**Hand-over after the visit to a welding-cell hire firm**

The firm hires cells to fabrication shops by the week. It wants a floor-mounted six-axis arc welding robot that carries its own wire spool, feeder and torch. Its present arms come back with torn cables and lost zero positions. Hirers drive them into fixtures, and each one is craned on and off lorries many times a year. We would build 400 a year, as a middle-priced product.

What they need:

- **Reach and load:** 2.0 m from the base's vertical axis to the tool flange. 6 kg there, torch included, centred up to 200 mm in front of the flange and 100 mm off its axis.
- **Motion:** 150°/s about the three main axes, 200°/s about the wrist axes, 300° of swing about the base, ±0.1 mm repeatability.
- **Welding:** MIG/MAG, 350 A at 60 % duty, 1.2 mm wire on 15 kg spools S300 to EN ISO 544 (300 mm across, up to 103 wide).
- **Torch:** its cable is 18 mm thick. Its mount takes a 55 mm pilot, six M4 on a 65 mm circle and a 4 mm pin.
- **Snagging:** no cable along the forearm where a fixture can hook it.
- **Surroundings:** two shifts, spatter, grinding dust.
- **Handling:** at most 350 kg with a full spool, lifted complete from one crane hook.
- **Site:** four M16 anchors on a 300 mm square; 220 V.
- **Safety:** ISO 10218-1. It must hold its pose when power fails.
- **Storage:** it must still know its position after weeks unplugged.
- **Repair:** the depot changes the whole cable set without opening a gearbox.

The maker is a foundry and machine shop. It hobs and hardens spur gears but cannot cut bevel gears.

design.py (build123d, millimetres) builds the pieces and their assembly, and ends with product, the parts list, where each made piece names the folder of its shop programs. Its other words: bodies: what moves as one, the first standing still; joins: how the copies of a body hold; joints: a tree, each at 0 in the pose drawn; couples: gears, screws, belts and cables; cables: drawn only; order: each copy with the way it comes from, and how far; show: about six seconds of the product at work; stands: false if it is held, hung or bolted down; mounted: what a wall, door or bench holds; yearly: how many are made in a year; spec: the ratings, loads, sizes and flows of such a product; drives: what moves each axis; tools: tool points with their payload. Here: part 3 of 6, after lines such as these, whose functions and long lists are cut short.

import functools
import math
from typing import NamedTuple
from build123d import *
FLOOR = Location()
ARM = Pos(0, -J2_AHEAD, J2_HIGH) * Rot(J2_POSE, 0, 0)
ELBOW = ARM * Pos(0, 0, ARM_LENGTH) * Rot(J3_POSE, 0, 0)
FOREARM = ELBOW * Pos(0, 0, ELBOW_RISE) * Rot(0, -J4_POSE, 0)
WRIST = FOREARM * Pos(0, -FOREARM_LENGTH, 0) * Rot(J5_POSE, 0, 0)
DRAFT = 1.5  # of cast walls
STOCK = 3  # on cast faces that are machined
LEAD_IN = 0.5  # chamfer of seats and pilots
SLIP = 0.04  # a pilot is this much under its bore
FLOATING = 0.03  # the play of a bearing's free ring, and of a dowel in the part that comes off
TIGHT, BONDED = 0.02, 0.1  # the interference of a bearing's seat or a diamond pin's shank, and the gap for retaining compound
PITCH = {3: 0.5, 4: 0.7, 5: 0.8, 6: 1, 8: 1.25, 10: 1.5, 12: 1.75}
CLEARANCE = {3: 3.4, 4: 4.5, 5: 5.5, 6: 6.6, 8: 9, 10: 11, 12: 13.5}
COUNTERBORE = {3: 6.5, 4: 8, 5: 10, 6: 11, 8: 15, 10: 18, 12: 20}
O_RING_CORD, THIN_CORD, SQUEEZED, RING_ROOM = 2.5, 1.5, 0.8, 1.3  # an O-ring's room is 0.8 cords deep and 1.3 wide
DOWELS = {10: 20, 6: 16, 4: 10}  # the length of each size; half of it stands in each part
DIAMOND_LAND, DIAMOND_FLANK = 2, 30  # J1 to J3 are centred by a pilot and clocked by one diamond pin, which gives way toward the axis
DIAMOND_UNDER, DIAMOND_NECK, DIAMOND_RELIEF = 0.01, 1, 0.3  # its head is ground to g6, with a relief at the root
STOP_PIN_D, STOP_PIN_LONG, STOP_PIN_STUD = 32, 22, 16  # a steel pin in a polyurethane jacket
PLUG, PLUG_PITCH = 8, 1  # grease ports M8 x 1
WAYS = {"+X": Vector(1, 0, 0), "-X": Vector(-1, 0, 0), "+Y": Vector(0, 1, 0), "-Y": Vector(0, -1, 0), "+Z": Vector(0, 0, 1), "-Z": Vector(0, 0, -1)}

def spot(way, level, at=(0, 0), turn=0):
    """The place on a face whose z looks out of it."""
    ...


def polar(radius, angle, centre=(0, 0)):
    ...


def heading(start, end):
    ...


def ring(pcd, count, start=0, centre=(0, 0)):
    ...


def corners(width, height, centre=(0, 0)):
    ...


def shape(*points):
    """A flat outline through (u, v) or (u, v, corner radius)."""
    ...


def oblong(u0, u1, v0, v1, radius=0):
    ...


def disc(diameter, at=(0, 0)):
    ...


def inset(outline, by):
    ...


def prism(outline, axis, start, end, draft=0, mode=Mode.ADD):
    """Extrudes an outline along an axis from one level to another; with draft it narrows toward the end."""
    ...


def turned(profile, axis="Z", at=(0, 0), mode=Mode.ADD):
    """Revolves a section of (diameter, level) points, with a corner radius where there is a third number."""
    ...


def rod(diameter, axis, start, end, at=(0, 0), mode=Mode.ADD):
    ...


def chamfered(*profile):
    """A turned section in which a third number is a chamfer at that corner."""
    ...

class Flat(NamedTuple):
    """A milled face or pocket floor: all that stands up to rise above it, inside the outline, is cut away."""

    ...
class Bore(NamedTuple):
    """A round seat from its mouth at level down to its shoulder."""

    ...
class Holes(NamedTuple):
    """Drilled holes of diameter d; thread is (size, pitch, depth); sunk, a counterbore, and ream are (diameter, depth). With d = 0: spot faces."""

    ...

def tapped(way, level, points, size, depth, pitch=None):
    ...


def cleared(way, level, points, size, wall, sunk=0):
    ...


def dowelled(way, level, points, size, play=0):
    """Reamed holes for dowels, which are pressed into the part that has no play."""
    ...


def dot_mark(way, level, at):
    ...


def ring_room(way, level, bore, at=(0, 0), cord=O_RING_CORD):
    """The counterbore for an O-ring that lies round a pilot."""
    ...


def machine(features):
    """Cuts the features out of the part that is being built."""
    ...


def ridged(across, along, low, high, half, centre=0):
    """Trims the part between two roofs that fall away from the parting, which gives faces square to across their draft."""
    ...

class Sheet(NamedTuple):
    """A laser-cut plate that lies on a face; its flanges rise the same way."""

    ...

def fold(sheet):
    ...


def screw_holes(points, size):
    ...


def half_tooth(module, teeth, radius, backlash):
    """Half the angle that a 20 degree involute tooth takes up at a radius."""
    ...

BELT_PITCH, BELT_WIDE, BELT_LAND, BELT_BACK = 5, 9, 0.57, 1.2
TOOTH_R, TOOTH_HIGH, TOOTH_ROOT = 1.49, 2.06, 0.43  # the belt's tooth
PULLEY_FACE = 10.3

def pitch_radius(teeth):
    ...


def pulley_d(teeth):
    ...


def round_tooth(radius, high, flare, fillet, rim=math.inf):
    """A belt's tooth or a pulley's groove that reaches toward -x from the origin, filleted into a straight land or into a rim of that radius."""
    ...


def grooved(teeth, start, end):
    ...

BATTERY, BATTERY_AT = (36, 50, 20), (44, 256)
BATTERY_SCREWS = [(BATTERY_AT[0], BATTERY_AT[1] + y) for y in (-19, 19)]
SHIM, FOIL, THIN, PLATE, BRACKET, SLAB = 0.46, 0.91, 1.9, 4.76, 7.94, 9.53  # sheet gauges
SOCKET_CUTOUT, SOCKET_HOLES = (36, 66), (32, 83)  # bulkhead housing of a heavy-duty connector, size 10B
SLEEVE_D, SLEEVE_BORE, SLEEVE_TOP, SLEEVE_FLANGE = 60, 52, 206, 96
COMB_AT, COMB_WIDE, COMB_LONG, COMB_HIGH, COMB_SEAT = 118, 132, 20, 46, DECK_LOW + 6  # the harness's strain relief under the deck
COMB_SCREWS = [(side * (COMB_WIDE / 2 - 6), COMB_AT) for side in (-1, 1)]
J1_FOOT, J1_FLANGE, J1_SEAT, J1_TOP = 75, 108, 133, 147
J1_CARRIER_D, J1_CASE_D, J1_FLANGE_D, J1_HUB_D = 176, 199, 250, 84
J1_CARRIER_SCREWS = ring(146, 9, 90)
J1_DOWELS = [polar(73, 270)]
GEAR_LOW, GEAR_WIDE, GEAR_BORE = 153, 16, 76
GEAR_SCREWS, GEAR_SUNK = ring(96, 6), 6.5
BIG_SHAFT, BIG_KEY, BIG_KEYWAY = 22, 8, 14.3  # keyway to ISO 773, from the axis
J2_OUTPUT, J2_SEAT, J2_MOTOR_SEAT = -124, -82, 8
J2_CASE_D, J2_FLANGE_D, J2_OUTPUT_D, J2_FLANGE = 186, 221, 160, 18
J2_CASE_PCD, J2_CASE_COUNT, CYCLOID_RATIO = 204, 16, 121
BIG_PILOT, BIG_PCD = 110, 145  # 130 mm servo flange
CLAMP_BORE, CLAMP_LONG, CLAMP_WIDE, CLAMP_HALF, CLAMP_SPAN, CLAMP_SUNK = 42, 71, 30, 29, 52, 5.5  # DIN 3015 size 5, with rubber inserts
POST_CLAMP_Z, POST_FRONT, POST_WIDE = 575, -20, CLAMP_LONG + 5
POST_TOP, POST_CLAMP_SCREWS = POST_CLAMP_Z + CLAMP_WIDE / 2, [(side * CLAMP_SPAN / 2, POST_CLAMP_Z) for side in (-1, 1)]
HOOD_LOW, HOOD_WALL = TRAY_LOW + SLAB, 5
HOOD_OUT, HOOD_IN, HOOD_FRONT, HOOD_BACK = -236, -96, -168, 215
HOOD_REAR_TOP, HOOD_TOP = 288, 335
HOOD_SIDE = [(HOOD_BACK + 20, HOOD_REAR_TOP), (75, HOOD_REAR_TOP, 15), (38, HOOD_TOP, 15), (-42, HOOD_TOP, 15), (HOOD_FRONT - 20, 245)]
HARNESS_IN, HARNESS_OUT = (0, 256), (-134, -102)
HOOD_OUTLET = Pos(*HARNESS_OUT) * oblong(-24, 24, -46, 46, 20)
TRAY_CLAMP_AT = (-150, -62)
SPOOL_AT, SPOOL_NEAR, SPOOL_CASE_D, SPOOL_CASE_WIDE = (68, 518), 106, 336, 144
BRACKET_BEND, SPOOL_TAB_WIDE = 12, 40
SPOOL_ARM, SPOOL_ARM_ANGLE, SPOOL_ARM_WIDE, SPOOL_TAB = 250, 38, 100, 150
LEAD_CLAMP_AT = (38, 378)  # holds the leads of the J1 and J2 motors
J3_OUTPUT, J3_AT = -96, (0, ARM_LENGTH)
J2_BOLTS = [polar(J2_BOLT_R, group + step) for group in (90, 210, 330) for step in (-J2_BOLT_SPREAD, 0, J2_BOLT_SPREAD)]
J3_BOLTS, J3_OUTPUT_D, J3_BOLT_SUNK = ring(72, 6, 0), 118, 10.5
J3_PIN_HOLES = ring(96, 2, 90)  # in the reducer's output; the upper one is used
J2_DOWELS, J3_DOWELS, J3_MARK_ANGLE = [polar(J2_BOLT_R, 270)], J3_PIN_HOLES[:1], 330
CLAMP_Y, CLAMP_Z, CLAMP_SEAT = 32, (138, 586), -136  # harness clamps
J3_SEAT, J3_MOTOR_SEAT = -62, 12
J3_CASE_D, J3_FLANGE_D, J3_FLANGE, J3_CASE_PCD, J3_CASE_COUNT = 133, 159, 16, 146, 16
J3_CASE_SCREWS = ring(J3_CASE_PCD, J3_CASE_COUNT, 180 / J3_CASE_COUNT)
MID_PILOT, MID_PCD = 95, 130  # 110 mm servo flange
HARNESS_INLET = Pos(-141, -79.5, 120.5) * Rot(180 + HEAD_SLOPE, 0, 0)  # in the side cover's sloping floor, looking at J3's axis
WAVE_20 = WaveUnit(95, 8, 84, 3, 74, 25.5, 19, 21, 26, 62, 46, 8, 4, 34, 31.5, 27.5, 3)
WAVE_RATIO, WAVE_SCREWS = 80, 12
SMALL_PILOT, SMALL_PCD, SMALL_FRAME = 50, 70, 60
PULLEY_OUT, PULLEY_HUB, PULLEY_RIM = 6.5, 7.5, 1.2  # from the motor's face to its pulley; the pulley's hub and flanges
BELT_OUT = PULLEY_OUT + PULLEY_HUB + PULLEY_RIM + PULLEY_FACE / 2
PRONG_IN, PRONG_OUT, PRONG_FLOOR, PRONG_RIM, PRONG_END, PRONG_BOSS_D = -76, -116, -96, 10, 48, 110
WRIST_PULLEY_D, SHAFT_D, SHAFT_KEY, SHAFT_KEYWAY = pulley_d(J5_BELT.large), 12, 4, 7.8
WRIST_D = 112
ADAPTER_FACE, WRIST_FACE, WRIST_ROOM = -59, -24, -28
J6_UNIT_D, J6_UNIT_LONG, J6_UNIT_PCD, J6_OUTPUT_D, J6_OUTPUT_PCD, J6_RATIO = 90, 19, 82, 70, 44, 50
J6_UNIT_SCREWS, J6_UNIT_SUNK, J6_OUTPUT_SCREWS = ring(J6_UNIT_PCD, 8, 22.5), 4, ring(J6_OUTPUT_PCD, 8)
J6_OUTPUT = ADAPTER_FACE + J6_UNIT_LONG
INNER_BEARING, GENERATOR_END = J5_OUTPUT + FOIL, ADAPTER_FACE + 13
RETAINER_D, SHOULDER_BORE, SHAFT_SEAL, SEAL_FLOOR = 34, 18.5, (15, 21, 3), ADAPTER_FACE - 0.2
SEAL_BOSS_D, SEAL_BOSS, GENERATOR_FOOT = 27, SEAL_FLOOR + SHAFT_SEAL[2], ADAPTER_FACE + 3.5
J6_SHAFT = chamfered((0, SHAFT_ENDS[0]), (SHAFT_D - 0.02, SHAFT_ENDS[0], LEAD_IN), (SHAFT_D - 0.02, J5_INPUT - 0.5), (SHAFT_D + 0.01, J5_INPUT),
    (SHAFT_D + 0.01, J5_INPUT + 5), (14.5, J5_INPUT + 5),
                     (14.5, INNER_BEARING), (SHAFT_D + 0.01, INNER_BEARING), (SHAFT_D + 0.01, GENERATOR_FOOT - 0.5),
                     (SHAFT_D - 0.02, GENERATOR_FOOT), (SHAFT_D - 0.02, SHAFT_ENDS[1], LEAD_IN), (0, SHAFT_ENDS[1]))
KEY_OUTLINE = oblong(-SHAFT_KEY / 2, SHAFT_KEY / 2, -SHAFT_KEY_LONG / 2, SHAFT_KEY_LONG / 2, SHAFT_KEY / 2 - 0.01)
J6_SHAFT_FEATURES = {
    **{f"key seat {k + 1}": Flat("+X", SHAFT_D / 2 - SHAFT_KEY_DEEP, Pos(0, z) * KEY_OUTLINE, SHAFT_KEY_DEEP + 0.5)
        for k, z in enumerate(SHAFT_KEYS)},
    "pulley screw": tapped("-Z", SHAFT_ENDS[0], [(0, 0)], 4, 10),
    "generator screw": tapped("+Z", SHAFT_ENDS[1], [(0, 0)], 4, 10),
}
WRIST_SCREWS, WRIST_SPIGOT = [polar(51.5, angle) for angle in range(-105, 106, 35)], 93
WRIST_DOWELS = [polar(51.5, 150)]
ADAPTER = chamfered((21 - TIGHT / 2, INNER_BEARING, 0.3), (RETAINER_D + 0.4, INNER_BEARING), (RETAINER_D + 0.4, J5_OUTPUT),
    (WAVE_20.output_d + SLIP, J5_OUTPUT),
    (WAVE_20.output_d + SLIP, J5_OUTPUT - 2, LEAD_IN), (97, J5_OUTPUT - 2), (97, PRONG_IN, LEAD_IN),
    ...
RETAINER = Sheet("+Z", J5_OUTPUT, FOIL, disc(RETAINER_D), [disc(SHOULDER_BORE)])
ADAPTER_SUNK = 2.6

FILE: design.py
ADAPTER_HOLES = {
    "output screws": Holes("+Z", ADAPTER_FACE, ring(WAVE_20.output_pcd, WAVE_20.output_count), CLEARANCE[4], 8, sunk=(8.5, ADAPTER_SUNK)),
    "J6 unit screws": tapped("+Z", ADAPTER_FACE, J6_UNIT_SCREWS, 3, 10),
    "wrist screws": tapped("+Z", ADAPTER_FACE, WRIST_SCREWS, 4, 12),
    "wrist dowel": dowelled("+Z", ADAPTER_FACE, WRIST_DOWELS, 4),
    "zero mark": dot_mark("-X", -WRIST_D / 2, (0, PRONG_IN + 5)),
}


def make_j6_shaft():
    with BuildPart() as shaft:
        turned(J6_SHAFT)
        machine(J6_SHAFT_FEATURES)
    return shaft.part


SEAL_SLEEVE = chamfered((SHAFT_D - 0.01, INNER_BEARING + 5), (SHAFT_SEAL[0], INNER_BEARING + 5), (SHAFT_SEAL[0], GENERATOR_FOOT, 0.3),
    (SHAFT_D - 0.01, GENERATOR_FOOT))


def make_seal_sleeve():
    """The seal's track; the end screw clamps the wave generator and the bearing through it."""
    with BuildPart() as sleeve:
        turned(SEAL_SLEEVE)
    return sleeve.part


def make_bearing_retainer():
    with BuildPart() as retainer:
        fold(RETAINER)
    return retainer.part


def make_wrist_adapter():
    with BuildPart() as adapter:
        turned(ADAPTER)
        machine(ADAPTER_HOLES)
    return adapter.part


# Along the tool axis, levels are distances from the wrist centre.
NOSE_D, NOSE_TOP, NOSE_END, NOSE_BORE, NOSE_ROOM = 102, 24, 65, 76, 31
ROLLER_BORE, ROLLER_D, ROLLER_WIDE, ROLLER_SPLIT, ROLLER_AT = 40, 95, 15, 59, 62  # crossed roller bearing
ROLLER_OUTER_SCREWS, ROLLER_INNER_SCREWS = ring(83, 8, 22.5), ring(48, 8)
ROLLER_END = ROLLER_AT + ROLLER_WIDE
PASSAGE, GUIDE_D, GUIDE_SEAL_D, GUIDE_SEAL_WIDE = 35, 38, 47, 4  # the torch cable's way
BEVEL_MODULE, BEVEL_WHEEL, BEVEL_RING, BEVEL_FACE = 1.5, 56, 48, 9
BEVEL_BACKLASH = 0.02  # in the mesh of the lapped pair: 2 minutes of arc at the flange
RING_FRONT, WHEEL_FRONT = 38, 35  # faces under the gears' screw heads
WRIST_PLUG_AT, WRIST_PLUG_FACE = (0, -46), 51  # grease goes in on one side and out on the other


@functools.cache
def wrist_outside():
    """Parted at z = 0."""
    with BuildPart() as drum:
        rod(WRIST_D, "X", ADAPTER_FACE - 6, WRIST_FACE + 6)
        ridged("X", "Y", ADAPTER_FACE - 3.5, WRIST_FACE + 3.5, WRIST_D / 2 + 1)
    with BuildPart() as wrist:
        rod(NOSE_D, "Y", -NOSE_END - 6, -NOSE_TOP + 6)
        ridged("Y", "X", -NOSE_END - 3.5, -NOSE_TOP + 3.5, NOSE_D / 2 + 1)
        add(drum.part)
        prism(oblong(ADAPTER_FACE + 2, ADAPTER_FACE + 16, 43, 52, 2), "Z", 0, 38, DRAFT)  # lug on the drum; it runs out to the parting
        for side in (1, -1):  # bosses of the grease plugs
            turned([(0, side * 40), (22, side * 40), (20, side * (WRIST_PLUG_FACE + STOCK)), (0, side * (WRIST_PLUG_FACE + STOCK))], at=WRIST_PLUG_AT)
    return wrist.part


@functools.cache
def wrist_core():
    with BuildPart() as core:
        turned([(0, WRIST_ROOM - STOCK), (86, WRIST_ROOM - STOCK), (86, -85), (0, -108)], "X")
        turned([(0, -NOSE_ROOM - STOCK), (NOSE_BORE - 6, -NOSE_ROOM - STOCK), (NOSE_BORE - 6, -90), (0, -110)], "Y")
    return core.part


WRIST_BODY = {
    "adapter face": Flat("-X", ADAPTER_FACE, oblong(-60, 60, -60, 60), 4.5),
    "gear room": Bore("-X", ADAPTER_FACE, J6_UNIT_D + 2, WRIST_ROOM - ADAPTER_FACE, lead=0),
    "adapter seat": Bore("-X", ADAPTER_FACE, WRIST_SPIGOT, 4.5, lead=0),
    "O-ring room": ring_room("-X", ADAPTER_FACE, WRIST_SPIGOT, cord=THIN_CORD),
    "adapter screws": cleared("-X", ADAPTER_FACE, WRIST_SCREWS, 4, WRIST_FACE - ADAPTER_FACE + 4),
    "adapter dowel": dowelled("-X", ADAPTER_FACE, WRIST_DOWELS, 4, FLOATING),
    "nose face": Flat("-Y", -NOSE_END, oblong(-56, 56, -56, 56), 4.5),
    "ring room": Bore("-Y", -NOSE_END, NOSE_BORE, NOSE_END - NOSE_ROOM, lead=0),
    "bearing seat": Bore("-Y", -NOSE_END, ROLLER_D, NOSE_END - ROLLER_AT, lead=0.3),
    "seal seat": Bore("-Y", -NOSE_ROOM, GUIDE_SEAL_D, GUIDE_SEAL_WIDE + 0.5),
    "guide way": Bore("-Y", -NOSE_ROOM + GUIDE_SEAL_WIDE + 0.5, GUIDE_D + 2, 7, lead=0),
    "bearing screws": tapped("-Y", -ROLLER_AT, ROLLER_OUTER_SCREWS, 4, 10),
    "inner face": Flat("+X", WRIST_FACE, oblong(-NOSE_TOP + 4, 70, -70, 70, 10), 4.5),
    "plug face": Holes("+Z", WRIST_PLUG_FACE + STOCK + 1, [WRIST_PLUG_AT], 0, 0, sunk=(24, STOCK + 1)),
    "grease port": Holes("+Z", WRIST_PLUG_FACE, [WRIST_PLUG_AT], PLUG - PLUG_PITCH, 18, thread=(PLUG, PLUG_PITCH, 16)),
    "outlet face": Holes("-Z", -WRIST_PLUG_FACE - STOCK - 1, [WRIST_PLUG_AT], 0, 0, sunk=(24, STOCK + 1)),
    "grease outlet": Holes("-Z", -WRIST_PLUG_FACE, [WRIST_PLUG_AT], PLUG - PLUG_PITCH, 18, thread=(PLUG, PLUG_PITCH, 16)),
}


def make_wrist_body():
    with BuildPart() as wrist:
        add(wrist_outside())
        add(wrist_core(), mode=Mode.SUBTRACT)
        machine(WRIST_BODY)
    return wrist.part


# tool flange: pilot 55 h7, recess 45 H7, six M4 holes 10 deep, and a pin hole 4 H7
FLANGE_FACE, FLANGE_D, FLANGE_THICK, FLANGE_PILOT, FLANGE_RECESS, FLANGE_NECK = 105, 75, 10, 55, 45, 60
TOOL_SCREWS, TOOL_DOWELS = ring(65, 6), [polar(65 / 2, 270)]
NOSE_COVER_END, NOSE_SEAL_D, NOSE_SEAL_WIDE, NOSE_SUNK = FLANGE_FACE - FLANGE_THICK - 1, 72, 7, 5
NOSE_RING_ROOM = (ROLLER_D + 2 * RING_ROOM * THIN_CORD, NOSE_END + SQUEEZED * THIN_CORD)
NOSE_COVER = chamfered((ROLLER_D + SLIP, NOSE_RING_ROOM[1]), NOSE_RING_ROOM, (NOSE_RING_ROOM[0], NOSE_END + 0.3), (NOSE_D + 2, NOSE_END + 0.3, 1),
    (NOSE_D + 2, NOSE_COVER_END, 2), (NOSE_SEAL_D, NOSE_COVER_END, LEAD_IN), (NOSE_SEAL_D, NOSE_COVER_END - NOSE_SEAL_WIDE),
                       (66, NOSE_COVER_END - NOSE_SEAL_WIDE), (66, ROLLER_END), (ROLLER_D + SLIP, ROLLER_END))
NOSE_COVER_HOLES = {"bearing screws": cleared("+Z", NOSE_COVER_END, ROLLER_OUTER_SCREWS, 4, NOSE_COVER_END - ROLLER_END, NOSE_SUNK),
    "zero mark": dot_mark("+Z", NOSE_COVER_END, (0, NOSE_D / 2 - 6))}
TOOL_FLANGE = chamfered((PASSAGE, ROLLER_END - 4, LEAD_IN), (ROLLER_BORE - SLIP, ROLLER_END - 4, LEAD_IN), (ROLLER_BORE - SLIP, ROLLER_END),
    (FLANGE_NECK, ROLLER_END, 1.5), (FLANGE_NECK, FLANGE_FACE - FLANGE_THICK),
                        (FLANGE_D, FLANGE_FACE - FLANGE_THICK, LEAD_IN), (FLANGE_D, FLANGE_FACE, LEAD_IN), (FLANGE_PILOT - 0.02, FLANGE_FACE),
                            (FLANGE_PILOT - 0.02, FLANGE_FACE + 4, LEAD_IN),
                        (FLANGE_RECESS, FLANGE_FACE + 4, LEAD_IN), (FLANGE_RECESS, FLANGE_FACE - 2), (PASSAGE, FLANGE_FACE - 2, LEAD_IN))
TOOL_FLANGE_HOLES = {
    "gear screws": tapped("-Z", ROLLER_END, ROLLER_INNER_SCREWS, 4, 13),
    "tool screws": tapped("+Z", FLANGE_FACE, TOOL_SCREWS, 4, FLANGE_THICK + 1.5),
    "pin hole": dowelled("+Z", FLANGE_FACE, TOOL_DOWELS, 4),
    "zero mark": dot_mark("+Y", FLANGE_D / 2, (0, FLANGE_FACE - FLANGE_THICK / 2)),
}
GUIDE_FROM, GUIDE_TO = NOSE_TOP - 11, RING_FRONT + 12
GUIDE_TUBE = chamfered((PASSAGE, GUIDE_FROM, 0.4), (GUIDE_D, GUIDE_FROM, 0.6), (GUIDE_D, GUIDE_TO, LEAD_IN), (PASSAGE, GUIDE_TO))


# Each bevel gear stands on a shim, which is chosen in steps of 0.02 at assembly to give the pair's backlash
WHEEL_SHIM = Sheet("+Z", J6_OUTPUT, SHIM, disc(60), [disc(20.6), *screw_holes(J6_OUTPUT_SCREWS, 4)])
RING_SHIM = Sheet("-Z", ROLLER_AT, SHIM, disc(ROLLER_SPLIT - 1), [disc(ROLLER_BORE + 0.6), *screw_holes(ROLLER_INNER_SCREWS, 4)])


def make_wheel_shim():
    with BuildPart() as shim:
        fold(WHEEL_SHIM)
    return shim.part


def make_ring_shim():
    with BuildPart() as shim:
        fold(RING_SHIM)
    return shim.part


def make_nose_cover():
    with BuildPart() as cover:
        turned(NOSE_COVER)
        machine(NOSE_COVER_HOLES)
    return cover.part


def make_tool_flange():
    with BuildPart() as flange:
        turned(TOOL_FLANGE)
        machine(TOOL_FLANGE_HOLES)
    return flange.part


def make_guide_tube():
    with BuildPart() as tube:
        turned(GUIDE_TUBE)
    return tube.part


# ---------------------------------------------------------------- bought drives
def bored(way, level, points, d, depth):
    """Plain holes in a bought part."""
    add([spot(way, level, p) * Pos(0, 0, -depth) * Solid.make_cylinder(d / 2, depth) for p in points], mode=Mode.SUBTRACT)


def tube(outside, inside, start, end, mode=Mode.ADD):
    turned([(inside, start), (outside, start), (outside, end), (inside, end)], mode=mode)


def threads(way, level, points, size, depth, male=False, pitch=None):
    places = [spot(way, level, p).position for p in points]
    return [{"male": male, "d": size, "pitch": pitch or PITCH[size], "from": list(p), "to": list(p - WAYS[way] * depth)} for p in places]


class Plug(NamedTuple):
    """An angled round plug with a coupling nut; z = 0 is the foot of its socket."""

    thread: int
    high: float
    outlet_d: float

    @property
    def outlet(self):
        return spot("+X", self.thread / 2 + 7, (0, self.high - self.outlet_d / 2 - 1))


POWER_PLUG, ENCODER_PLUG = Plug(23, 32, 17), Plug(17, 25, 10)


class Servo(NamedTuple):
    """A housed servo motor with brake and absolute encoder: z = 0 is its flange's face, the shaft looks up, the sockets look along +y."""

    rating: str
    frame: float
    pilot: float
    pcd: float
    screw: int
    flange: float
    length: float
    brake: float
    encoder: float
    encoder_d: float  # 0: a square box
    shaft_d: float
    shaft: float
    key: float
    key_top: float
    grams: float

    @property
    def sockets(self):
        """Where the power and the encoder socket stand; a small motor has one for both."""
        cap = -self.length + self.encoder
        if self.frame == SMALL_FRAME:
            return [spot("+Y", self.encoder_d / 2, (0, -self.length + 7 if self.length < 140 else cap - 7))]
        return [spot("+Y", self.frame / 2, (0, cap + self.brake + 22)), spot("+Y", self.frame / 2 - 8, (0, cap - self.encoder / 2))]


J1_SERVO = Servo("1.5 kW, 7.16 N m, up to 3600 rpm", 130, BIG_PILOT, BIG_PCD, 8, 12, 202, 44, 50, 0, BIG_SHAFT, 55, BIG_KEY, 14, 8900)
J2_SERVO = Servo("1.8 kW, 11.5 N m, up to 4500 rpm", 130, BIG_PILOT, BIG_PCD, 8, 12, 240, 44, 36, 90, BIG_SHAFT, 55, BIG_KEY, 14, 11000)
J3_SERVO = Servo("1.2 kW, 4 N m, up to 4500 rpm", 110, MID_PILOT, MID_PCD, 8, 12, 220, 42, 36, 80, 19, 55, 6, 12, 6400)
J4_SERVO = Servo("400 W, 1.27 N m, up to 6000 rpm", SMALL_FRAME, SMALL_PILOT, SMALL_PCD, 5, 7, 150, 32, 28, 44, 14, 25, 5, 9, 1900)
WRIST_SERVO = Servo("200 W, 0.64 N m, up to 6000 rpm", SMALL_FRAME, SMALL_PILOT, SMALL_PCD, 5, 7, 130.5, 32, 28, 44, 14, 25, 5, 9, 1400)
SOCKET_HIGH, SMALL_PLUG = 10, 12


def servo_section(servo):
    """The square of the frame, fluted at the corners for the screws."""
    half, root = servo.frame / 2, servo.pcd / 2 / math.sqrt(2) - COUNTERBORE[servo.screw] / 2 - 0.5
    quarter = [(half, root - 3, 2), (root, root, 0.9 * COUNTERBORE[servo.screw] / 2), (root - 3, half, 2)]
    return shape(*((*polar(math.hypot(u, v), math.degrees(math.atan2(v, u)) + turn), r) for turn in (0, 90, 180, 270) for u, v, r in quarter))


def socket(place, plug=None):
    if plug:
        half = plug.thread / 2 + 4
        add([place * Pos(-half, -half, -18) * Solid.make_box(2 * half, 2 * half, 21), place * Solid.make_cylinder(plug.thread / 2, SOCKET_HIGH)])
    else:
        add(place * Pos(-6, -6, -3) * Solid.make_box(12, 12, 3 + SMALL_PLUG))


def make_stator(servo):
    half, end = servo.frame / 2, -servo.length + servo.encoder + servo.brake
    with BuildPart() as stator:
        prism(oblong(-half, half, -half, half, servo.frame / 12), "Z", -servo.flange, 0)
        prism(servo_section(servo), "Z", end, -servo.flange)
        turned(chamfered((0, 0), (servo.pilot - SLIP, 0), (servo.pilot - SLIP, servo.flange / 2, LEAD_IN), (0, servo.flange / 2)))
        rod(servo.shaft_d + 0.08, "Z", end, servo.flange, mode=Mode.SUBTRACT)
        rod(servo.frame / 2 + 1, "Z", end + 9.95, -servo.flange - 4.95, mode=Mode.SUBTRACT)
        bored("+Z", 0, ring(servo.pcd, 4, 45), CLEARANCE[servo.screw], servo.flange)
        if servo.frame > SMALL_FRAME:
            socket(servo.sockets[0], POWER_PLUG)
    return stator.part


def make_rotor(servo):
    end = -servo.length + servo.encoder + servo.brake
    with BuildPart() as rotor:
        turned(chamfered((0, -servo.length + 10), (servo.shaft_d, -servo.length + 10), (servo.shaft_d, servo.shaft, LEAD_IN), (0, servo.shaft)))
        rod(servo.frame / 2, "Z", end + 10, -servo.flange - 5)  # magnets
        rod(servo.frame / 2, "Z", end - 14, end - 10)  # brake disc
        prism(oblong(-servo.key / 2, servo.key / 2, servo.shaft * 0.25, servo.shaft - 2, servo.key / 2 - 0.05), "X", 0, servo.key_top)
        bored("+Z", servo.shaft, [(0, 0)], servo.screw, 2.5 * servo.screw)
    return rotor.part


def make_brake(servo):
    end = -servo.length + servo.encoder + servo.brake
    with BuildPart() as brake:
        prism(servo_section(servo), "Z", end - servo.brake, end)
        chamfer(brake.faces().sort_by(Axis.Z)[0].edges(), servo.frame / 100)
        rod(servo.shaft_d + 2, "Z", end - servo.brake, end, mode=Mode.SUBTRACT)
        rod(servo.frame / 2 + 2, "Z", end - 14.3, end - 9.7, mode=Mode.SUBTRACT)
    return brake.part


def make_encoder(servo):
    half = servo.frame / 2 - 22
    with BuildPart() as encoder:
        prism(disc(servo.encoder_d) if servo.encoder_d else oblong(-half, half, -half, half, 10), "Z", -servo.length, -servo.length + servo.encoder)
        fillet(encoder.faces().sort_by(Axis.Z)[0].edges(), servo.frame / 40)
        rod(servo.shaft_d + 1, "Z", -servo.length + 9, 0, mode=Mode.SUBTRACT)
        socket(servo.sockets[-1], ENCODER_PLUG if servo.frame > SMALL_FRAME else None)
    return encoder.part


def make_motor_plug(size):
    d, reach = size.thread, size.outlet.position.X
    with BuildPart() as plug:
        turned(chamfered((d, 3), (d + 5, 3, 1), (d + 5, 13, 1), (d + 1, 13), (d + 1, size.high, 2), (0, size.high), (0, SOCKET_HIGH + 1),
            (d, SOCKET_HIGH + 1)))
        add(size.outlet * Pos(0, 0, -reach) * Solid.make_cylinder(size.outlet_d / 2, reach))
    return plug.part


class Cycloid(NamedTuple):
    """A cycloidal reducer on its motor's axis: z = 0 is the flange's seat, the output looks up."""

    rating: str
    case_d: float
    flange_d: float
    flange: float
    depth: float
    case_screws: list
    screw: int
    output_d: float
    output: float
    bolts: list
    bolt: int
    dowels: list
    motor: float  # the level of the motor's face
    servo: Servo
    grams: float

    @property
    def gear_end(self):
        """Where the head of the input gear's screw bears."""
        return self.motor + self.servo.shaft + 35


J2_CYCLOID = Cycloid("size 125, 1225 N m", J2_CASE_D, J2_FLANGE_D, J2_FLANGE, 26, ring(J2_CASE_PCD, J2_CASE_COUNT), 8, J2_OUTPUT_D,
    J2_SEAT - J2_OUTPUT, [(u, -v) for u, v in J2_BOLTS], 12, [(u, -v) for u, v in J2_DOWELS], J2_SEAT - J2_MOTOR_SEAT, J2_SERVO, 13900)
J3_CYCLOID = Cycloid("size 42, 412 N m", J3_CASE_D, J3_FLANGE_D, J3_FLANGE, 20, J3_CASE_SCREWS, 6, J3_OUTPUT_D, J3_SEAT - J3_OUTPUT, J3_BOLTS, 10,
    J3_PIN_HOLES, J3_SEAT - J3_MOTOR_SEAT, J3_SERVO, 6300)
BOLT_DEPTH, OUTPUT_RING, CARRIER_RING = 23, 48, 95  # the O-rings in the reducers' faces lie inside their bolts
PIN_RING_HALF, PIN_RING_STEP = 10, 8  # a case's pin ring stands inward between the two main bearings


def ring_groove(bore, level, way):
    tube(bore + 2 * RING_ROOM * O_RING_CORD, bore, level, level + way * SQUEEZED * O_RING_CORD, Mode.SUBTRACT)


def make_cycloid_case(unit):
    top, bore = unit.output - 6, unit.output_d + 0.04
    with BuildPart() as case:
        turned(chamfered((bore, -unit.depth), (unit.case_d - SLIP, -unit.depth, 1), (unit.case_d - SLIP, 0), (unit.flange_d, 0, LEAD_IN),
            (unit.flange_d, unit.flange, LEAD_IN), (unit.case_d, unit.flange), (unit.case_d, top, 1), (bore, top)))
        tube(bore, bore - PIN_RING_STEP, -PIN_RING_HALF, PIN_RING_HALF)
        bored("+Z", unit.flange, unit.case_screws, CLEARANCE[unit.screw], unit.flange)
    return case.part


def make_cycloid_output(unit):
    d, bore = unit.output_d - SLIP, unit.servo.shaft_d + 20
    with BuildPart() as output:
        turned(chamfered((bore, -unit.depth), (d, -unit.depth), (d, unit.output, LEAD_IN), (bore, unit.output, 1)))
        tube(unit.case_d, d - PIN_RING_STEP, -PIN_RING_HALF - SLIP, PIN_RING_HALF + SLIP, Mode.SUBTRACT)
        bored("+Z", unit.output, unit.bolts, unit.bolt, BOLT_DEPTH)
        bored("+Z", unit.output, unit.dowels, 10 + FLOATING, DOWELS[10] / 2 + 1)
        ring_groove(OUTPUT_RING, unit.output, -1)
    return output.part


def make_input_gear(unit):
    servo = unit.servo
    mouth, floor, hub = unit.motor + 10, unit.motor + servo.shaft, servo.shaft_d + 18
    with BuildPart() as gear:
        turned(chamfered((servo.shaft_d + 0.02, mouth, LEAD_IN), (hub, mouth, 1), (hub, floor + 20, 3), (24, floor + 20), (24, unit.gear_end, 1),
            (9, unit.gear_end), (9, floor), (servo.shaft_d + 0.02, floor)))
        prism(oblong(0, servo.key_top + 0.3, -servo.key / 2, servo.key / 2), "Z", mouth, floor, mode=Mode.SUBTRACT)
    return gear.part


CARRIER_TOP, CENTRE_FLANGE_D = 140, 110


def make_j1_carrier():
    d = J1_CARRIER_D - SLIP
    with BuildPart() as carrier:
        turned(chamfered((J1_HUB_D, J1_FOOT, 1), (d, J1_FOOT, LEAD_IN), (d, 100), (d + 8, 100), (d + 8, 125), (d, 125), (d, CARRIER_TOP),
            (J1_HUB_D, CARRIER_TOP)))
        rod(J1_HUB_D + 8, "Z", 99.96, 125.04, mode=Mode.SUBTRACT)
        bored("-Z", J1_FOOT, J1_CARRIER_SCREWS, 12, BOLT_DEPTH)
        bored("-Z", J1_FOOT, J1_DOWELS, 10 + FLOATING, DOWELS[10] / 2 + 1)
        ring_groove(CARRIER_RING, J1_FOOT, 1)
    return carrier.part


def make_j1_case():
    bore, d = J1_CARRIER_D + 0.04, J1_CASE_D - SLIP
    with BuildPart() as case:
        turned(chamfered((bore, J1_FOOT + 9), (d, J1_FOOT + 9, 1), (d, J1_FLANGE), (J1_FLANGE_D, J1_FLANGE, LEAD_IN), (J1_FLANGE_D, J1_SEAT, LEAD_IN),
            (d, J1_SEAT), (d, J1_TOP, 1),
                         (CENTRE_FLANGE_D + 0.08, J1_TOP), (CENTRE_FLANGE_D + 0.08, CARRIER_TOP + 1), (bore, CARRIER_TOP + 1)))
        rod(bore + 8, "Z", 99.96, 125.04, mode=Mode.SUBTRACT)
        bored("-Z", J1_FLANGE, ring(233, 12, 90), CLEARANCE[10], J1_SEAT - J1_FLANGE)
    return case.part


def make_j1_centre_tube():
    d, bore = J1_HUB_D - 0.08, SLEEVE_D + 4
    with BuildPart() as centre:
        turned(chamfered((bore, J1_FOOT + 4, 1), (d, J1_FOOT + 4), (d, 100), (d + 8, 100), (d + 8, 125), (d, 125), (d, CARRIER_TOP + 1),
            (CENTRE_FLANGE_D, CARRIER_TOP + 1), (CENTRE_FLANGE_D, GEAR_LOW),
                         (GEAR_BORE - SLIP, GEAR_LOW), (GEAR_BORE - SLIP, GEAR_LOW + 12, LEAD_IN), (bore, GEAR_LOW + 12)))
        bored("+Z", GEAR_LOW, GEAR_SCREWS, 6, 12)
    return centre.part


def make_wave_housing(unit):
    d, bore, top = unit.body_d - SLIP, unit.output_d + 0.08, unit.output - 3
    with BuildPart() as housing:
        turned(chamfered((unit.input_d + 0.08, -unit.depth), (d, -unit.depth, LEAD_IN), (d, 0), (unit.flange_d, 0, 0.3),
            (unit.flange_d, unit.flange, 0.3), (d, unit.flange), (d, top, LEAD_IN), (bore, top),
                         (bore, 12.04), (bore + 5, 12.04), (bore + 5, 3.96), (bore, 3.96), (bore, 5 - unit.depth),
                         (unit.input_d + 0.08, 5 - unit.depth)))
        bored("+Z", unit.flange, ring(unit.pcd, WAVE_SCREWS), CLEARANCE[unit.screw], unit.flange)
    return housing.part


def make_wave_output(unit):
    """The crossed roller bearing's inner ring with the flexspline."""
    d = unit.output_d
    with BuildPart() as output:
        turned(chamfered((d - 4, 6 - unit.depth), (d, 6 - unit.depth), (d, 4), (d + 5, 4), (d + 5, 12), (d, 12), (d, unit.output, 0.3),
            (unit.shaft_d + 0.08, unit.output), (unit.shaft_d + 0.08, 2), (d - 4, 2)))
        bored("+Z", unit.output, ring(unit.output_pcd, unit.output_count), unit.output_screw, 2 * unit.output_screw)
    return output.part


def make_wave_input(unit):
    """The hollow shaft with the wave generator."""
    cam, low, bore = unit.output_d - 5, 5.04 - unit.depth, unit.bore + SLIP
    with BuildPart() as shaft:
        turned(chamfered((bore, -unit.input_end, 0.3), (unit.input_d, -unit.input_end, 0.3), (unit.input_d, low), (cam, low), (cam, low + 12),
            (unit.shaft_d, low + 12), (unit.shaft_d, 1.96), (unit.shaft_d, unit.output - 1), (bore, unit.output - 1)))
        bored("-Z", -unit.input_end, ring(unit.input_pcd, 6), unit.input_screw, 2.6 * unit.input_screw)
    return shaft.part


# J6's short unit lies on the adapter; z is the wrist's x
J6_UNIT_TOP = J6_OUTPUT - 1


def make_j6_housing():
    bore = J6_OUTPUT_D + 0.08
    with BuildPart() as housing:
        turned(chamfered((bore, ADAPTER_FACE), (J6_UNIT_D, ADAPTER_FACE, 0.3), (J6_UNIT_D, J6_UNIT_TOP, LEAD_IN), (bore, J6_UNIT_TOP)))
        rod(bore + 4, "Z", ADAPTER_FACE + 7.96, ADAPTER_FACE + 13.04, mode=Mode.SUBTRACT)
        bored("+Z", J6_UNIT_TOP, J6_UNIT_SCREWS, CLEARANCE[3], J6_UNIT_LONG)
        bored("+Z", J6_UNIT_TOP, J6_UNIT_SCREWS, 6, J6_UNIT_SUNK)
    return housing.part


def make_j6_output():
    d, low = J6_OUTPUT_D, ADAPTER_FACE + 2
    with BuildPart() as output:
        turned(chamfered((d - 10, low), (d, low), (d, low + 6), (d + 4, low + 6), (d + 4, low + 11), (d, low + 11), (d, J6_OUTPUT, 0.3),
            (20, J6_OUTPUT, 0.3), (20, GENERATOR_END + 0.5), (d - 10, GENERATOR_END + 0.5)))
        bored("+Z", J6_OUTPUT, J6_OUTPUT_SCREWS, 4, 6)
    return output.part


def make_j6_generator():
    with BuildPart() as generator:
        tube(J6_OUTPUT_D - 10.1, SHAFT_D + 0.02, GENERATOR_FOOT, GENERATOR_END)
        prism(oblong(0, SHAFT_KEYWAY, -SHAFT_KEY / 2, SHAFT_KEY / 2), "Z", GENERATOR_FOOT, GENERATOR_END, mode=Mode.SUBTRACT)
    return generator.part


def bevel(teeth, mate, hub):
    """A straight bevel gear whose apex is the origin, with a tooth on +x; hub is its section from the back of the teeth round to their front."""
    angle, cone = math.atan2(teeth, mate), BEVEL_MODULE * math.hypot(teeth, mate) / 2
    virtual, inner = teeth / math.cos(angle), 1 - BEVEL_FACE / cone
    back = lambda h: (cone * math.sin(angle) + h * math.cos(angle), cone * math.cos(angle) - h * math.sin(angle))
    tip, root = back(BEVEL_MODULE), back(-1.6 * BEVEL_MODULE)
    turned([(2 * r * k, z * k) for (r, z), k in ((root, inner), (tip, inner), (tip, 1), (root, 1))] + hub)
    flank = [(back(h), math.pi / teeth - half_tooth(BEVEL_MODULE, virtual, BEVEL_MODULE * virtual / 2 + h, BEVEL_BACKLASH / 2) / math.cos(angle))
        for h in (BEVEL_MODULE * k for k in (1.15, 0.5, 0, -0.6, -1.25))]
    gap = [Vector(r * math.cos(half), side * r * math.sin(half), 0) for side in (1, -1) for (r, z), half in flank[::side]]
    gap = [Vector(r, p.Y * r / p.X, z) for p, ((r, z), _) in zip(gap, flank + flank[::-1])]
    cutter = Solid.make_loft([Wire.make_polygon([p * k for p in gap]) for k in (inner - 0.015, 1.015)], ruled=True)
    add([Rot(0, 0, 360 * (k + 0.5) / teeth) * cutter for k in range(teeth)], mode=Mode.SUBTRACT)


def make_bevel_wheel():
    with BuildPart() as wheel:
        bevel(BEVEL_WHEEL, BEVEL_RING, [(76, -J6_OUTPUT - SHIM), (20 - SLIP, -J6_OUTPUT - SHIM), (20 - SLIP, -J6_OUTPUT + 2.5),
            (14, -J6_OUTPUT + 2.5), (14, WHEEL_FRONT), (62, WHEEL_FRONT)])
        bored("-Z", WHEEL_FRONT, J6_OUTPUT_SCREWS, CLEARANCE[4], 6)
    return wheel.part

def make_bevel_ring():
    hub, spigot = ROLLER_SPLIT - 1, ROLLER_BORE - SLIP
    with BuildPart() as gear:
        bevel(BEVEL_RING, BEVEL_WHEEL, [(hub, 46), (hub, ROLLER_AT - SHIM), (spigot, ROLLER_AT - SHIM), (spigot, ROLLER_AT + 4),
            (PASSAGE, ROLLER_AT + 4), (PASSAGE, GUIDE_TO), (GUIDE_D + BONDED, GUIDE_TO), (GUIDE_D + BONDED, RING_FRONT), (56, RING_FRONT)])
        bored("-Z", RING_FRONT, ROLLER_INNER_SCREWS, CLEARANCE[4], ROLLER_AT - RING_FRONT)
    return gear.part


def make_roller_ring(outer):
    split, middle = ROLLER_SPLIT + 0.08 * outer, ROLLER_AT + ROLLER_WIDE / 2
    d = ROLLER_D - SLIP if outer else ROLLER_BORE
    with BuildPart() as race:
        turned(chamfered((d, ROLLER_AT, 0.3), (split, ROLLER_AT), (split, middle - 4), (split + 8, middle), (split, middle + 4), (split, ROLLER_END),
            (d, ROLLER_END, 0.3)))
        bored("+Z", ROLLER_END, ROLLER_OUTER_SCREWS if outer else ROLLER_INNER_SCREWS, CLEARANCE[4], ROLLER_WIDE)
    return race.part


def make_ball_ring(bore, outside, wide, outer, track=0):
    """The inner ring carries the balls, which run so deep in the outer ring's track."""
    split = bore + (outside - bore) * 0.32 + 0.1 * outer
    balls = [(split, 0.3 * wide), (split + 2 * track, 0.3 * wide), (split + 2 * track, 0.7 * wide), (split, 0.7 * wide)] if track else []
    with BuildPart() as race:
        turned([(split, 0), *balls, (split, wide), (outside if outer else bore, wide), (outside if outer else bore, 0)])
    return race.part


def make_lip_seal(shaft, outside, wide):
    """The air side lies on z = 0."""
    h = outside - shaft
    section = [(0.93, 0), (1, 0.1), (1, 0.9), (0.93, 1), (0.74, 1), (0.72, 0.28), (0.45, 0.28), (0.45, 0.9), (0.25, 0.95), (0, 0.72), (0.25, 0.28),
        (0.25, 0)]
    with BuildPart() as seal:
        turned([(shaft + a * h, b * wide) for a, b in section])
    return seal.part


def make_o_ring(bore, cord):
    with BuildPart() as seal:
        Torus((bore + cord) / 2, cord / 2)
    return seal.part


def make_belt(belt):
    r1, r2, slant, total = pitch_radius(belt.small), pitch_radius(belt.large), belt.slant, belt.teeth * BELT_PITCH
    wrap, run = r1 * (math.pi / 2 - slant), belt.centres * math.cos(slant)

    def loop(out):
        a, b, c, d, e, f = (belt.point(s, out) for s in (-wrap, 0, wrap, wrap + run, total / 2, -wrap - run))
        return Face(Wire([Edge.make_three_point_arc(a, b, c), Edge.make_line(c, d), Edge.make_three_point_arc(d, e, f), Edge.make_line(f, a)]))

    with BuildPart() as endless:
        prism(loop(BELT_BACK), "Z", -BELT_WIDE / 2, BELT_WIDE / 2)
        prism(loop(0.02 - BELT_LAND), "Z", -BELT_WIDE / 2, BELT_WIDE / 2, mode=Mode.SUBTRACT)
        tooth = Solid.extrude(Pos(0, 0, -BELT_WIDE / 2) * round_tooth(TOOTH_R, TOOTH_HIGH + 0.05, 2, TOOTH_ROOT), (0, 0, BELT_WIDE))
        roots = [(belt.point(k * BELT_PITCH, 0.05 - BELT_LAND), belt.point(k * BELT_PITCH, 1)) for k in range(belt.teeth)]
        add([Pos(*root) * Rot(0, 0, heading(root, back)) * tooth for root, back in roots])
    return endless.part


PULLEY_SCREW_AT = PULLEY_OUT + PULLEY_HUB / 2


def make_motor_pulley(teeth):
    """On its motor's shaft: z = 0 is the motor's face."""
    servo, low, high = WRIST_SERVO, BELT_OUT - PULLEY_FACE / 2, BELT_OUT + PULLEY_FACE / 2
    with BuildPart() as pulley:
        rod(pulley_d(teeth), "Z", low, high)
        grooved(teeth, low, high)
        rod(27, "Z", PULLEY_OUT, low)
        for level in (low - PULLEY_RIM, high):
            rod(pulley_d(teeth) + 5, "Z", level, level + PULLEY_RIM)
        rod(servo.shaft_d + 0.02, "Z", PULLEY_OUT, high + PULLEY_RIM, mode=Mode.SUBTRACT)
        prism(oblong(0, servo.key_top + 0.3, -servo.key / 2, servo.key / 2), "Z", PULLEY_OUT, high + PULLEY_RIM, mode=Mode.SUBTRACT)
        bored("+X", 14, [(0, PULLEY_SCREW_AT)], 4, 6)
    return pulley.part


# ---------------------------------------------------------------- the harness's lines and its way
class Lead(NamedTuple):
    """One line of the harness, with its places: (x, z) in the comb, (x, y) in the sleeve and the post's clamp, and in the bundle beyond them."""

    d: float
    comb: tuple
    sleeve: tuple
    slot: tuple


COMB_LOW, COMB_UP = 27, 44
TURRET_LEADS = {
    "J1": Lead(13, (-8, COMB_LOW), (2, -6.5), (-8, -4)), "J1 encoder": Lead(6, (28, COMB_UP), (10.5, -13), (-4, -15)),
    "J2": Lead(13, (22, COMB_LOW), (12, 5.5), (6, 7)), "J2 encoder": Lead(6, (38, COMB_UP), (16, -5.5), (13, -6)),
}
ELBOW_LEADS = {
    "weld": Lead(17, (), (), (-10, 0)),  # it joins in the cable cover, at the bundle's edge, where it gives off its heat
    "J3": Lead(11, (-48, COMB_LOW), (-13, -5), (0.5, 11.5)), "J3 encoder": Lead(6, (0, COMB_UP), (-9, 4), (3.5, -1.5)),
    "J4": Lead(9, (-22, COMB_LOW), (-0.5, 5.5), (-1.5, -12)), "J5": Lead(9, (8, COMB_LOW), (3.5, 15), (9.5, -9.5)),
    "J6": Lead(9, (-35, COMB_LOW), (-7.5, 13), (13.5, 0.5)),
    "gas": Lead(6, (-14, COMB_UP), (-16, 5.5), (11, 9.5)), "control": Lead(6, (-26, COMB_UP), (-9.5, -14), (-9.5, 12.5)),
}
ARM_LEADS = {**ELBOW_LEADS, "earth": Lead(4, (48, COMB_UP), (5, -16.5), (-10, -12.3))}
LEADS = {**TURRET_LEADS, **ARM_LEADS, "user": Lead(6, (16, COMB_UP), (-2.5, -16.5), (-12, 0))}
J1_LEADS = {name: lead for name, lead in LEADS.items() if lead.sleeve}
# In the elbow's inlet the lines lie on the outer side, so that the lug behind J3 passes them
INLET_SLOTS = {"weld": (-12.5, -0.5), "J3": (-4.5, 15), "J3 encoder": (2, 1.5), "J4": (-9, -14), "J5": (0.5, -16.5), "J6": (0, -6.5), "gas": (2, 8.5),
    "control": (-13.5, 12)}
J3_SLOTS = {"J3": (0, 5), "J3 encoder": (0, -8)}  # in the head's floor
FRAMES = {"base": FLOOR, "turret": FLOOR, "lower arm": ARM, "elbow": ELBOW, "forearm": FOREARM, "wrist": WRIST, "flange": WRIST}
FRONT, BACK, UP, DOWN, LEFT, RIGHT = (WAYS[way] for way in ("-Y", "+Y", "+Z", "-Z", "+X", "-X"))


def station(body, point, ahead, side=LEFT):
    """A cross-section of the bundle: its z looks along the way, and the slots lie in its x and y."""
    ahead = Vector(ahead).normalized()
    return body, FRAMES[body] * Plane(point, side - ahead * side.dot(ahead), ahead).location


def through(middle, long=CLAMP_WIDE):
    return [(middle[0], middle[1] * Pos(0, 0, end * (long / 2 - 2))) for end in (-1, 1)]


def arch(radius, bearing):
    """The crown and the far foot of a half turn from the top of the post's clamp; its bearing is seen from above."""
    swing, hub = Rot(0, 0, bearing), Pos(radius, 0, 0)
    return [("turret", Pos(0, CLAMP_HALF, POST_TOP) * swing * hub * Rot(0, turn, 0) * (swing * hub).inverse()) for turn in (90, 180)]


POST_GRIP = station("turret", (0, CLAMP_HALF, POST_CLAMP_Z), UP)
LEAD_GRIP = station("turret", (SPOOL_NEAR - BRACKET - CLAMP_HALF, *LEAD_CLAMP_AT), DOWN)
TRAY_GRIP = station("turret", (*TRAY_CLAMP_AT, HOOD_LOW + CLAMP_HALF), FRONT)
ARM_GRIPS = [station("lower arm", (CLAMP_SEAT - CLAMP_HALF, CLAMP_Y, z), UP) for z in CLAMP_Z]
ELBOW_GRIP = ("elbow", ELBOW * HARNESS_INLET * Rot(180, 0, 0) * Pos(0, 0, 3))
# The lines stand free from the base's floor up to the post's clamp. Beyond it they arch sideways, under the feeder's sweep, and come down again,
# at rest on the turret: those of the J1 and J2 motors to the left, the others to the right.
POST_WAY = [*(station("turret", (0, 0, z), UP) for z in (SLEEVE_TOP - 6, SLEEVE_TOP + 100)), *through(POST_GRIP)]
LEFT_ARCH, RIGHT_ARCH, HOOD_BEND = arch(54, 40), arch(48, 165), 50
HOOD_WAY = [station("turret", (HOOD_IN - 6 + HOOD_BEND, HARNESS_IN[0], HARNESS_IN[1] + HOOD_BEND), DOWN, FRONT),
    station("turret", (HOOD_IN - 6, *HARNESS_IN), RIGHT, FRONT)]
SHOULDER_WAY = [
    *HOOD_WAY, *through(TRAY_GRIP), station("turret", (-136, -126, 285), UP), station("turret", (-227, -98, 378), (-1, 0.2, 0.5)),
    station("turret", (-261, -121, 434), (0.3, -0.4, 1)), *through(ARM_GRIPS[0]), *through(ARM_GRIPS[1]),
]
ARM_WAY = [*SHOULDER_WAY, station("lower arm", (-239, 44, 748), (-0.2, -0.1, 1))]
INLET_WAY = [station("elbow", (-182, -9, 77), (1, -0.7, 0.1)), *through(ELBOW_GRIP, 14)]


# ---------------------------------------------------------------- bought fittings
HEAD = {3: 5.5, 4: 7, 5: 8.5, 6: 10, 8: 13, 10: 16, 12: 18}
RUBBER_GRIP, END_BUSH_SEAT, END_BUSH_LIP = 0.6, 6, 4
LUG_THICK, LUG_LONG = 1, 20
LUG_MOUTH = spot("+X", LUG_LONG, (0, 2.8))
HEX_KEY = {3: 2.5, 4: 3, 5: 4, 6: 5, 8: 6, 10: 8, 12: 10}


def hexagon(flats):
    return shape(*ring(flats / math.cos(math.radians(30)), 6))


@functools.cache
def make_screw(kind, size, length):
    tip = [(0, -length), (0.8 * size, -length), (size, 0.1 * size - length), (size, 0)]
    head, top, key = {
        "Cap": ([(HEAD[size], 0), (HEAD[size], 0.9 * size), (0.9 * HEAD[size], size)], size, HEX_KEY[size]),
        "Button": ([(1.9 * size, 0), (1.9 * size, 0.08 * size), (1.6 * size, 0.35 * size), (0.9 * size, 0.55 * size)], 0.55 * size, 0.6 * size),
        "Set": ([], 0, size / 2),
    }[kind]
    with BuildPart() as screw:
        turned([*tip, *head, (0, top)])
        prism(hexagon(key), "Z", top - 0.45 * size, top, mode=Mode.SUBTRACT)
    return screw.part


def make_sleeve(bore, outside, long):
    with BuildPart() as sleeve:
        tube(outside, bore, 0, long)
    return sleeve.part


def make_bush(hole, long, ways=()):
    """A slit rubber bush for cables, open or with a way (diameter, place) that grips each; its collar lies on z = 0."""
    bore, d = 0 if ways else hole - 3, hole + RUBBER_GRIP
    lead = () if ways else (LEAD_IN,)
    with BuildPart() as bush:
        turned(chamfered((bore, -long, *lead), (d, -long, LEAD_IN), (d, 0), (hole + 4, 0), (hole + 4, 2, LEAD_IN), (bore, 2, *lead)))
        for size, at in ways:
            rod(size, "Z", -long, 2, at, Mode.SUBTRACT)
    return bush.part


def make_insert(leads, place="slot"):
    """The slit rubber insert of a clamp, which squeezes it on to each line."""
    d, end = CLAMP_BORE + RUBBER_GRIP, CLAMP_WIDE / 2
    with BuildPart() as insert:
        turned([(0, -end - 1.5), (d + 3, -end - 1.5), (d + 3, -end), (d, -end), (d, end), (d + 3, end), (d + 3, end + 1.5), (0, end + 1.5)])
        for lead in leads.values():
            rod(lead.d, "Z", -end - 2, end + 2, getattr(lead, place), Mode.SUBTRACT)
    return insert.part


def make_comb():
    with BuildPart() as comb:
        prism(oblong(-COMB_WIDE / 2, COMB_WIDE / 2, COMB_AT - COMB_LONG / 2, COMB_AT + COMB_LONG / 2, 4), "Z", COMB_SEAT - COMB_HIGH, COMB_SEAT)
        for lead in J1_LEADS.values():
            rod(lead.d, "Y", COMB_AT - COMB_LONG, COMB_AT + COMB_LONG, lead.comb, Mode.SUBTRACT)
        bored("+Z", COMB_SEAT, COMB_SCREWS, CLEARANCE[5], COMB_HIGH)
    return comb.part


def make_outlet_trim():
    """Rubber edging round the outlet in the cable cover's sloping roof."""
    roof = lambda low, high: shape(*((y, z + rise) for rise, way in ((low, 1), (high, -1)) for y, z, *_ in HOOD_SIDE[-2:][::way]))
    with BuildPart() as collar:
        prism(inset(HOOD_OUTLET, -2.5), "Z", HOOD_LOW, HOOD_TOP + 5)
        prism(roof(0, 2.5), "X", HOOD_OUT, HOOD_IN, mode=Mode.INTERSECT)
    with BuildPart() as trim:
        prism(inset(HOOD_OUTLET, -RUBBER_GRIP / 2), "Z", HOOD_LOW, HOOD_TOP + 5)
        prism(roof(-7, 1), "X", HOOD_OUT, HOOD_IN, mode=Mode.INTERSECT)
        add(collar.part)
        prism(inset(HOOD_OUTLET, 1.5), "Z", HOOD_LOW, HOOD_TOP + 5, mode=Mode.SUBTRACT)
    return trim.part


def make_dowel(size):
    with BuildPart() as dowel:
        turned(chamfered((0, 0), (size, 0, size / 10), (size, DOWELS[size], size / 10), (0, DOWELS[size])))
    return dowel.part


def make_diamond_pin(size):
    """A round shank, tight so that it keeps its turn, and, past a grinding relief, a head that is cut back to two lands on x."""
    long, shank, head, half = DOWELS[size], size + TIGHT, size - DIAMOND_UNDER, DIAMOND_LAND / 2
    root, neck, land = long / 2, size - 2 * DIAMOND_RELIEF, math.sqrt((head / 2) ** 2 - half**2)
    flanks = [(0, half + land * math.tan(math.radians(DIAMOND_FLANK))), (land, half), (size, half), (size, size), (-size, size), (-size, half), (-land, half)]
    with BuildPart() as pin:
        turned(chamfered((0, 0), (shank, 0, size / 10), (shank, root), (neck, root), (neck, root + DIAMOND_NECK), (head, root + DIAMOND_NECK),
            (head, long, size / 10), (0, long)))
        for side in (-1, 1):
            prism(shape(*((x, side * y) for x, y in flanks)), "Z", root, long, mode=Mode.SUBTRACT)
    return pin.part


def make_stop_pin():
    with BuildPart() as pin:
        turned(chamfered((0, -20), (STOP_PIN_STUD, -20, 1), (STOP_PIN_STUD, 0), (STOP_PIN_D, 0), (STOP_PIN_D, STOP_PIN_LONG, 2), (0, STOP_PIN_LONG)))
        prism(hexagon(10), "Z", STOP_PIN_LONG - 8, STOP_PIN_LONG, mode=Mode.SUBTRACT)
    return pin.part


def make_end_bush(outside, bore):
    """A rubber lip that is stretched over a tube's end, which lies on z = 0."""
    seat, d = outside - RUBBER_GRIP, outside + 6
    with BuildPart() as bush:
        turned([(seat, -END_BUSH_SEAT), (d, -END_BUSH_SEAT), (d, END_BUSH_LIP, 1), (bore, END_BUSH_LIP, 2.5), (bore, 0), (seat, 0)])
    return bush.part


def make_earth_lug():
    """A ring terminal for M6; its barrel looks along +x."""
    with BuildPart() as lug:
        rod(12, "Z", 0, LUG_THICK)
        prism(oblong(0, 14, -2.5, 2.5), "Z", 0, LUG_THICK)
        rod(5, "X", 11, LUG_LONG, (0, 2.8))
        rod(6.4, "Z", 0, LUG_THICK, mode=Mode.SUBTRACT)
    return lug.part


def make_nut(size, flats, high):
    with BuildPart() as nut:
        prism(hexagon(flats), "Z", 0, high)
        rod(size, "Z", 0, high, mode=Mode.SUBTRACT)
    return nut.part


def make_key():
    with BuildPart() as key:
        prism(KEY_OUTLINE, "X", 0, SHAFT_KEY)
    return key.part


def make_screw_plug(size, head, high, long):
    with BuildPart() as plug:
        turned(chamfered((0, -long), (size, -long, LEAD_IN), (size, 0), (head, 0), (head, high, LEAD_IN), (0, high)))
        prism(hexagon(size / 2), "Z", high - size / 2, high, mode=Mode.SUBTRACT)
    return plug.part


def make_eye_bolt(size, long, collar, collar_high, ring_d, high):
    """To DIN 580; the eye is as wide as the collar."""
    with BuildPart() as bolt:
        turned(chamfered((0, -long), (size, -long, 1), (size, 0), (collar, 0), (collar, collar_high / 2), (size + 6, collar_high), (0, collar_high)))
        with Locations(Pos(0, 0, high - ring_d / 2) * Rot(90, 0, 0)):
            Torus((ring_d + collar) / 4, (ring_d - collar) / 4)
    return bolt.part


def make_buffer(d, high):
    with BuildPart() as buffer:
        turned([(0, -12), (8, -12), (8, 0), (d, 0), (d, 4), (d - 3, high, 5), (0, high)])
    return buffer.part


def make_fitting(size, long, flats, d, high, bore):
    """A bulkhead fitting with a male thread, a hexagon and a round nose."""
    with BuildPart() as fitting:
        turned(chamfered((0, -long), (size, -long, LEAD_IN), (size, 0), (d, 0), (d, high, 1), (0, high)))
        prism(hexagon(flats), "Z", 0, 6)
        rod(bore, "Z", -long, high, mode=Mode.SUBTRACT)
    return fitting.part


SOCKET_FLANGE, SOCKET_DEEP, SOCKET_MODULES = 5, 16, (-19, 0, 19)
POWER_CONTACTS = {4: [(x, y + 3.5) for y in SOCKET_MODULES for x in (-8, 0, 8)], 2: [(x, y - 4) for y in SOCKET_MODULES for x in (-9, -3, 3, 9)]}
SIGNAL_CONTACTS = {1.4: [(4.5 * i, y + 3 * j) for y in SOCKET_MODULES for i in range(-2, 3) for j in range(-2, 3)]}


def make_panel_socket(contacts):
    (u, v), (wide, long) = SOCKET_HOLES, SOCKET_CUTOUT
    with BuildPart() as housing:
        prism(oblong(-u / 2 - 5.5, u / 2 + 5.5, -v / 2 - 5, v / 2 + 5, 4), "Z", 0, SOCKET_FLANGE)
        prism(oblong(1 - wide / 2, wide / 2 - 1, 1 - long / 2, long / 2 - 1, 3), "Z", -SOCKET_DEEP, 26)
        prism(oblong(4 - wide / 2, wide / 2 - 4, 4 - long / 2, long / 2 - 4, 2), "Z", 20, 26, mode=Mode.SUBTRACT)
        for d, points in contacts.items():
            bored("+Z", 20, points, d, 12)
        rod(5, "X", -wide / 2 - 3, wide / 2 + 3, (0, 14))  # pins of the locking lever
        bored("+Z", SOCKET_FLANGE, corners(u, v), CLEARANCE[4], SOCKET_FLANGE)
    return housing.part


def make_battery():
    """It hangs under z = 0."""
    with BuildPart() as battery:
        prism(oblong(-BATTERY[0] / 2, BATTERY[0] / 2, -BATTERY[1] / 2, BATTERY[1] / 2, 4), "Z", -BATTERY[2], 0)
        bored("+Z", 0, [(0, y - BATTERY_AT[1]) for _, y in BATTERY_SCREWS], 3, 6)
    return battery.part


def make_clamp_half():
    """Its back lies on z = 0; the harness runs along y."""
    screws = [(side * CLAMP_SPAN / 2, 0) for side in (-1, 1)]
    with BuildPart() as half:
        prism(oblong(-CLAMP_LONG / 2, CLAMP_LONG / 2, -CLAMP_WIDE / 2, CLAMP_WIDE / 2, 3), "Z", 0, CLAMP_HALF)
        rod(CLAMP_BORE, "Y", -CLAMP_WIDE, CLAMP_WIDE, (0, CLAMP_HALF), Mode.SUBTRACT)
        bored("-Z", 0, screws, CLEARANCE[6], CLAMP_HALF)
        bored("-Z", 0, screws, COUNTERBORE[6], CLAMP_SUNK)
    return half.part


# ---------------------------------------------------------------- welding gear
SPOOL_D, SPOOL_WIDE, SPOOL_HUB, SPOOL_WALL, SPOOL_JOINT, SPOOL_THREAD = 300, 103, 51, 3, 30, 40  # spool S300 to EN ISO 544, at its widest
SPOOL_SEAT, SPOOL_INSERTS = 15, 10  # the inserts end blind, so that 5 mm of plastic lie between them and the live spool
HUB_END, SPOOL_MIDDLE = SPOOL_SEAT + SPOOL_WIDE + 0.5, SPOOL_SEAT + SPOOL_WIDE / 2
SPOOL_NUT_END, KNOB_D = HUB_END + 8, 56
WIRE_WAY = polar(SPOOL_ARM, SPOOL_ARM_ANGLE, polar(SPOOL_ARM_WIDE / 2 - SPOOL_TAB_WIDE / 2, SPOOL_ARM_ANGLE - 90))
# The wire leaves along the half-used coil's tangent, through a funnel in a tongue of the fixed half
OUTLET_OFFSET, OUTLET_ANGLE, FUNNEL_MOUTH, FUNNEL_END, TONGUE_WIDE, TONGUE_TOP = 120, SPOOL_ARM_ANGLE + 26, 110, 140, 70, 90
WIRE_OUTLET = Rot(0, 0, OUTLET_ANGLE) * spot("+X", 0, (-OUTLET_OFFSET, SPOOL_MIDDLE))
TONGUE_ANGLE = OUTLET_ANGLE - math.degrees(math.asin(2 * OUTLET_OFFSET / SPOOL_CASE_D))


def tongue(gap):
    return Rot(0, 0, TONGUE_ANGLE) * oblong(SPOOL_D / 2, SPOOL_CASE_D, -TONGUE_WIDE / 2 - gap, TONGUE_WIDE / 2 + gap)


def make_spool_case():
    """z = 0 lies on the bracket."""
    d, w = SPOOL_CASE_D, SPOOL_WALL
    with BuildPart() as wall:
        tube(d, d - 2 * w, SPOOL_JOINT, TONGUE_TOP)
        prism(tongue(0), "Z", SPOOL_JOINT, TONGUE_TOP, mode=Mode.INTERSECT)
    with BuildPart() as case:
        turned([(0, 0), (d + 4, 0, 8), (d + 10, SPOOL_JOINT, 2), (d - 2 * w, SPOOL_JOINT), (d - 2 * w, w, 5), (90, w), (90, SPOOL_SEAT),
            (SPOOL_HUB, SPOOL_SEAT), (SPOOL_HUB, HUB_END), (SPOOL_THREAD, HUB_END), (SPOOL_THREAD, SPOOL_SEAT), (0, SPOOL_SEAT)])
        add(wall.part)
        with Locations(WIRE_OUTLET):
            turned([(0, FUNNEL_MOUTH), (28, FUNNEL_MOUTH), (16, FUNNEL_END), (0, FUNNEL_END)])
            turned([(0, FUNNEL_MOUTH - 25), (24, FUNNEL_MOUTH - 25), (24, FUNNEL_MOUTH), (8, FUNNEL_END - 10), (8, FUNNEL_END), (0, FUNNEL_END)],
                mode=Mode.SUBTRACT)
        bored("-Z", 0, ring(70, 3, 90), 8, SPOOL_INSERTS)
    return case.part
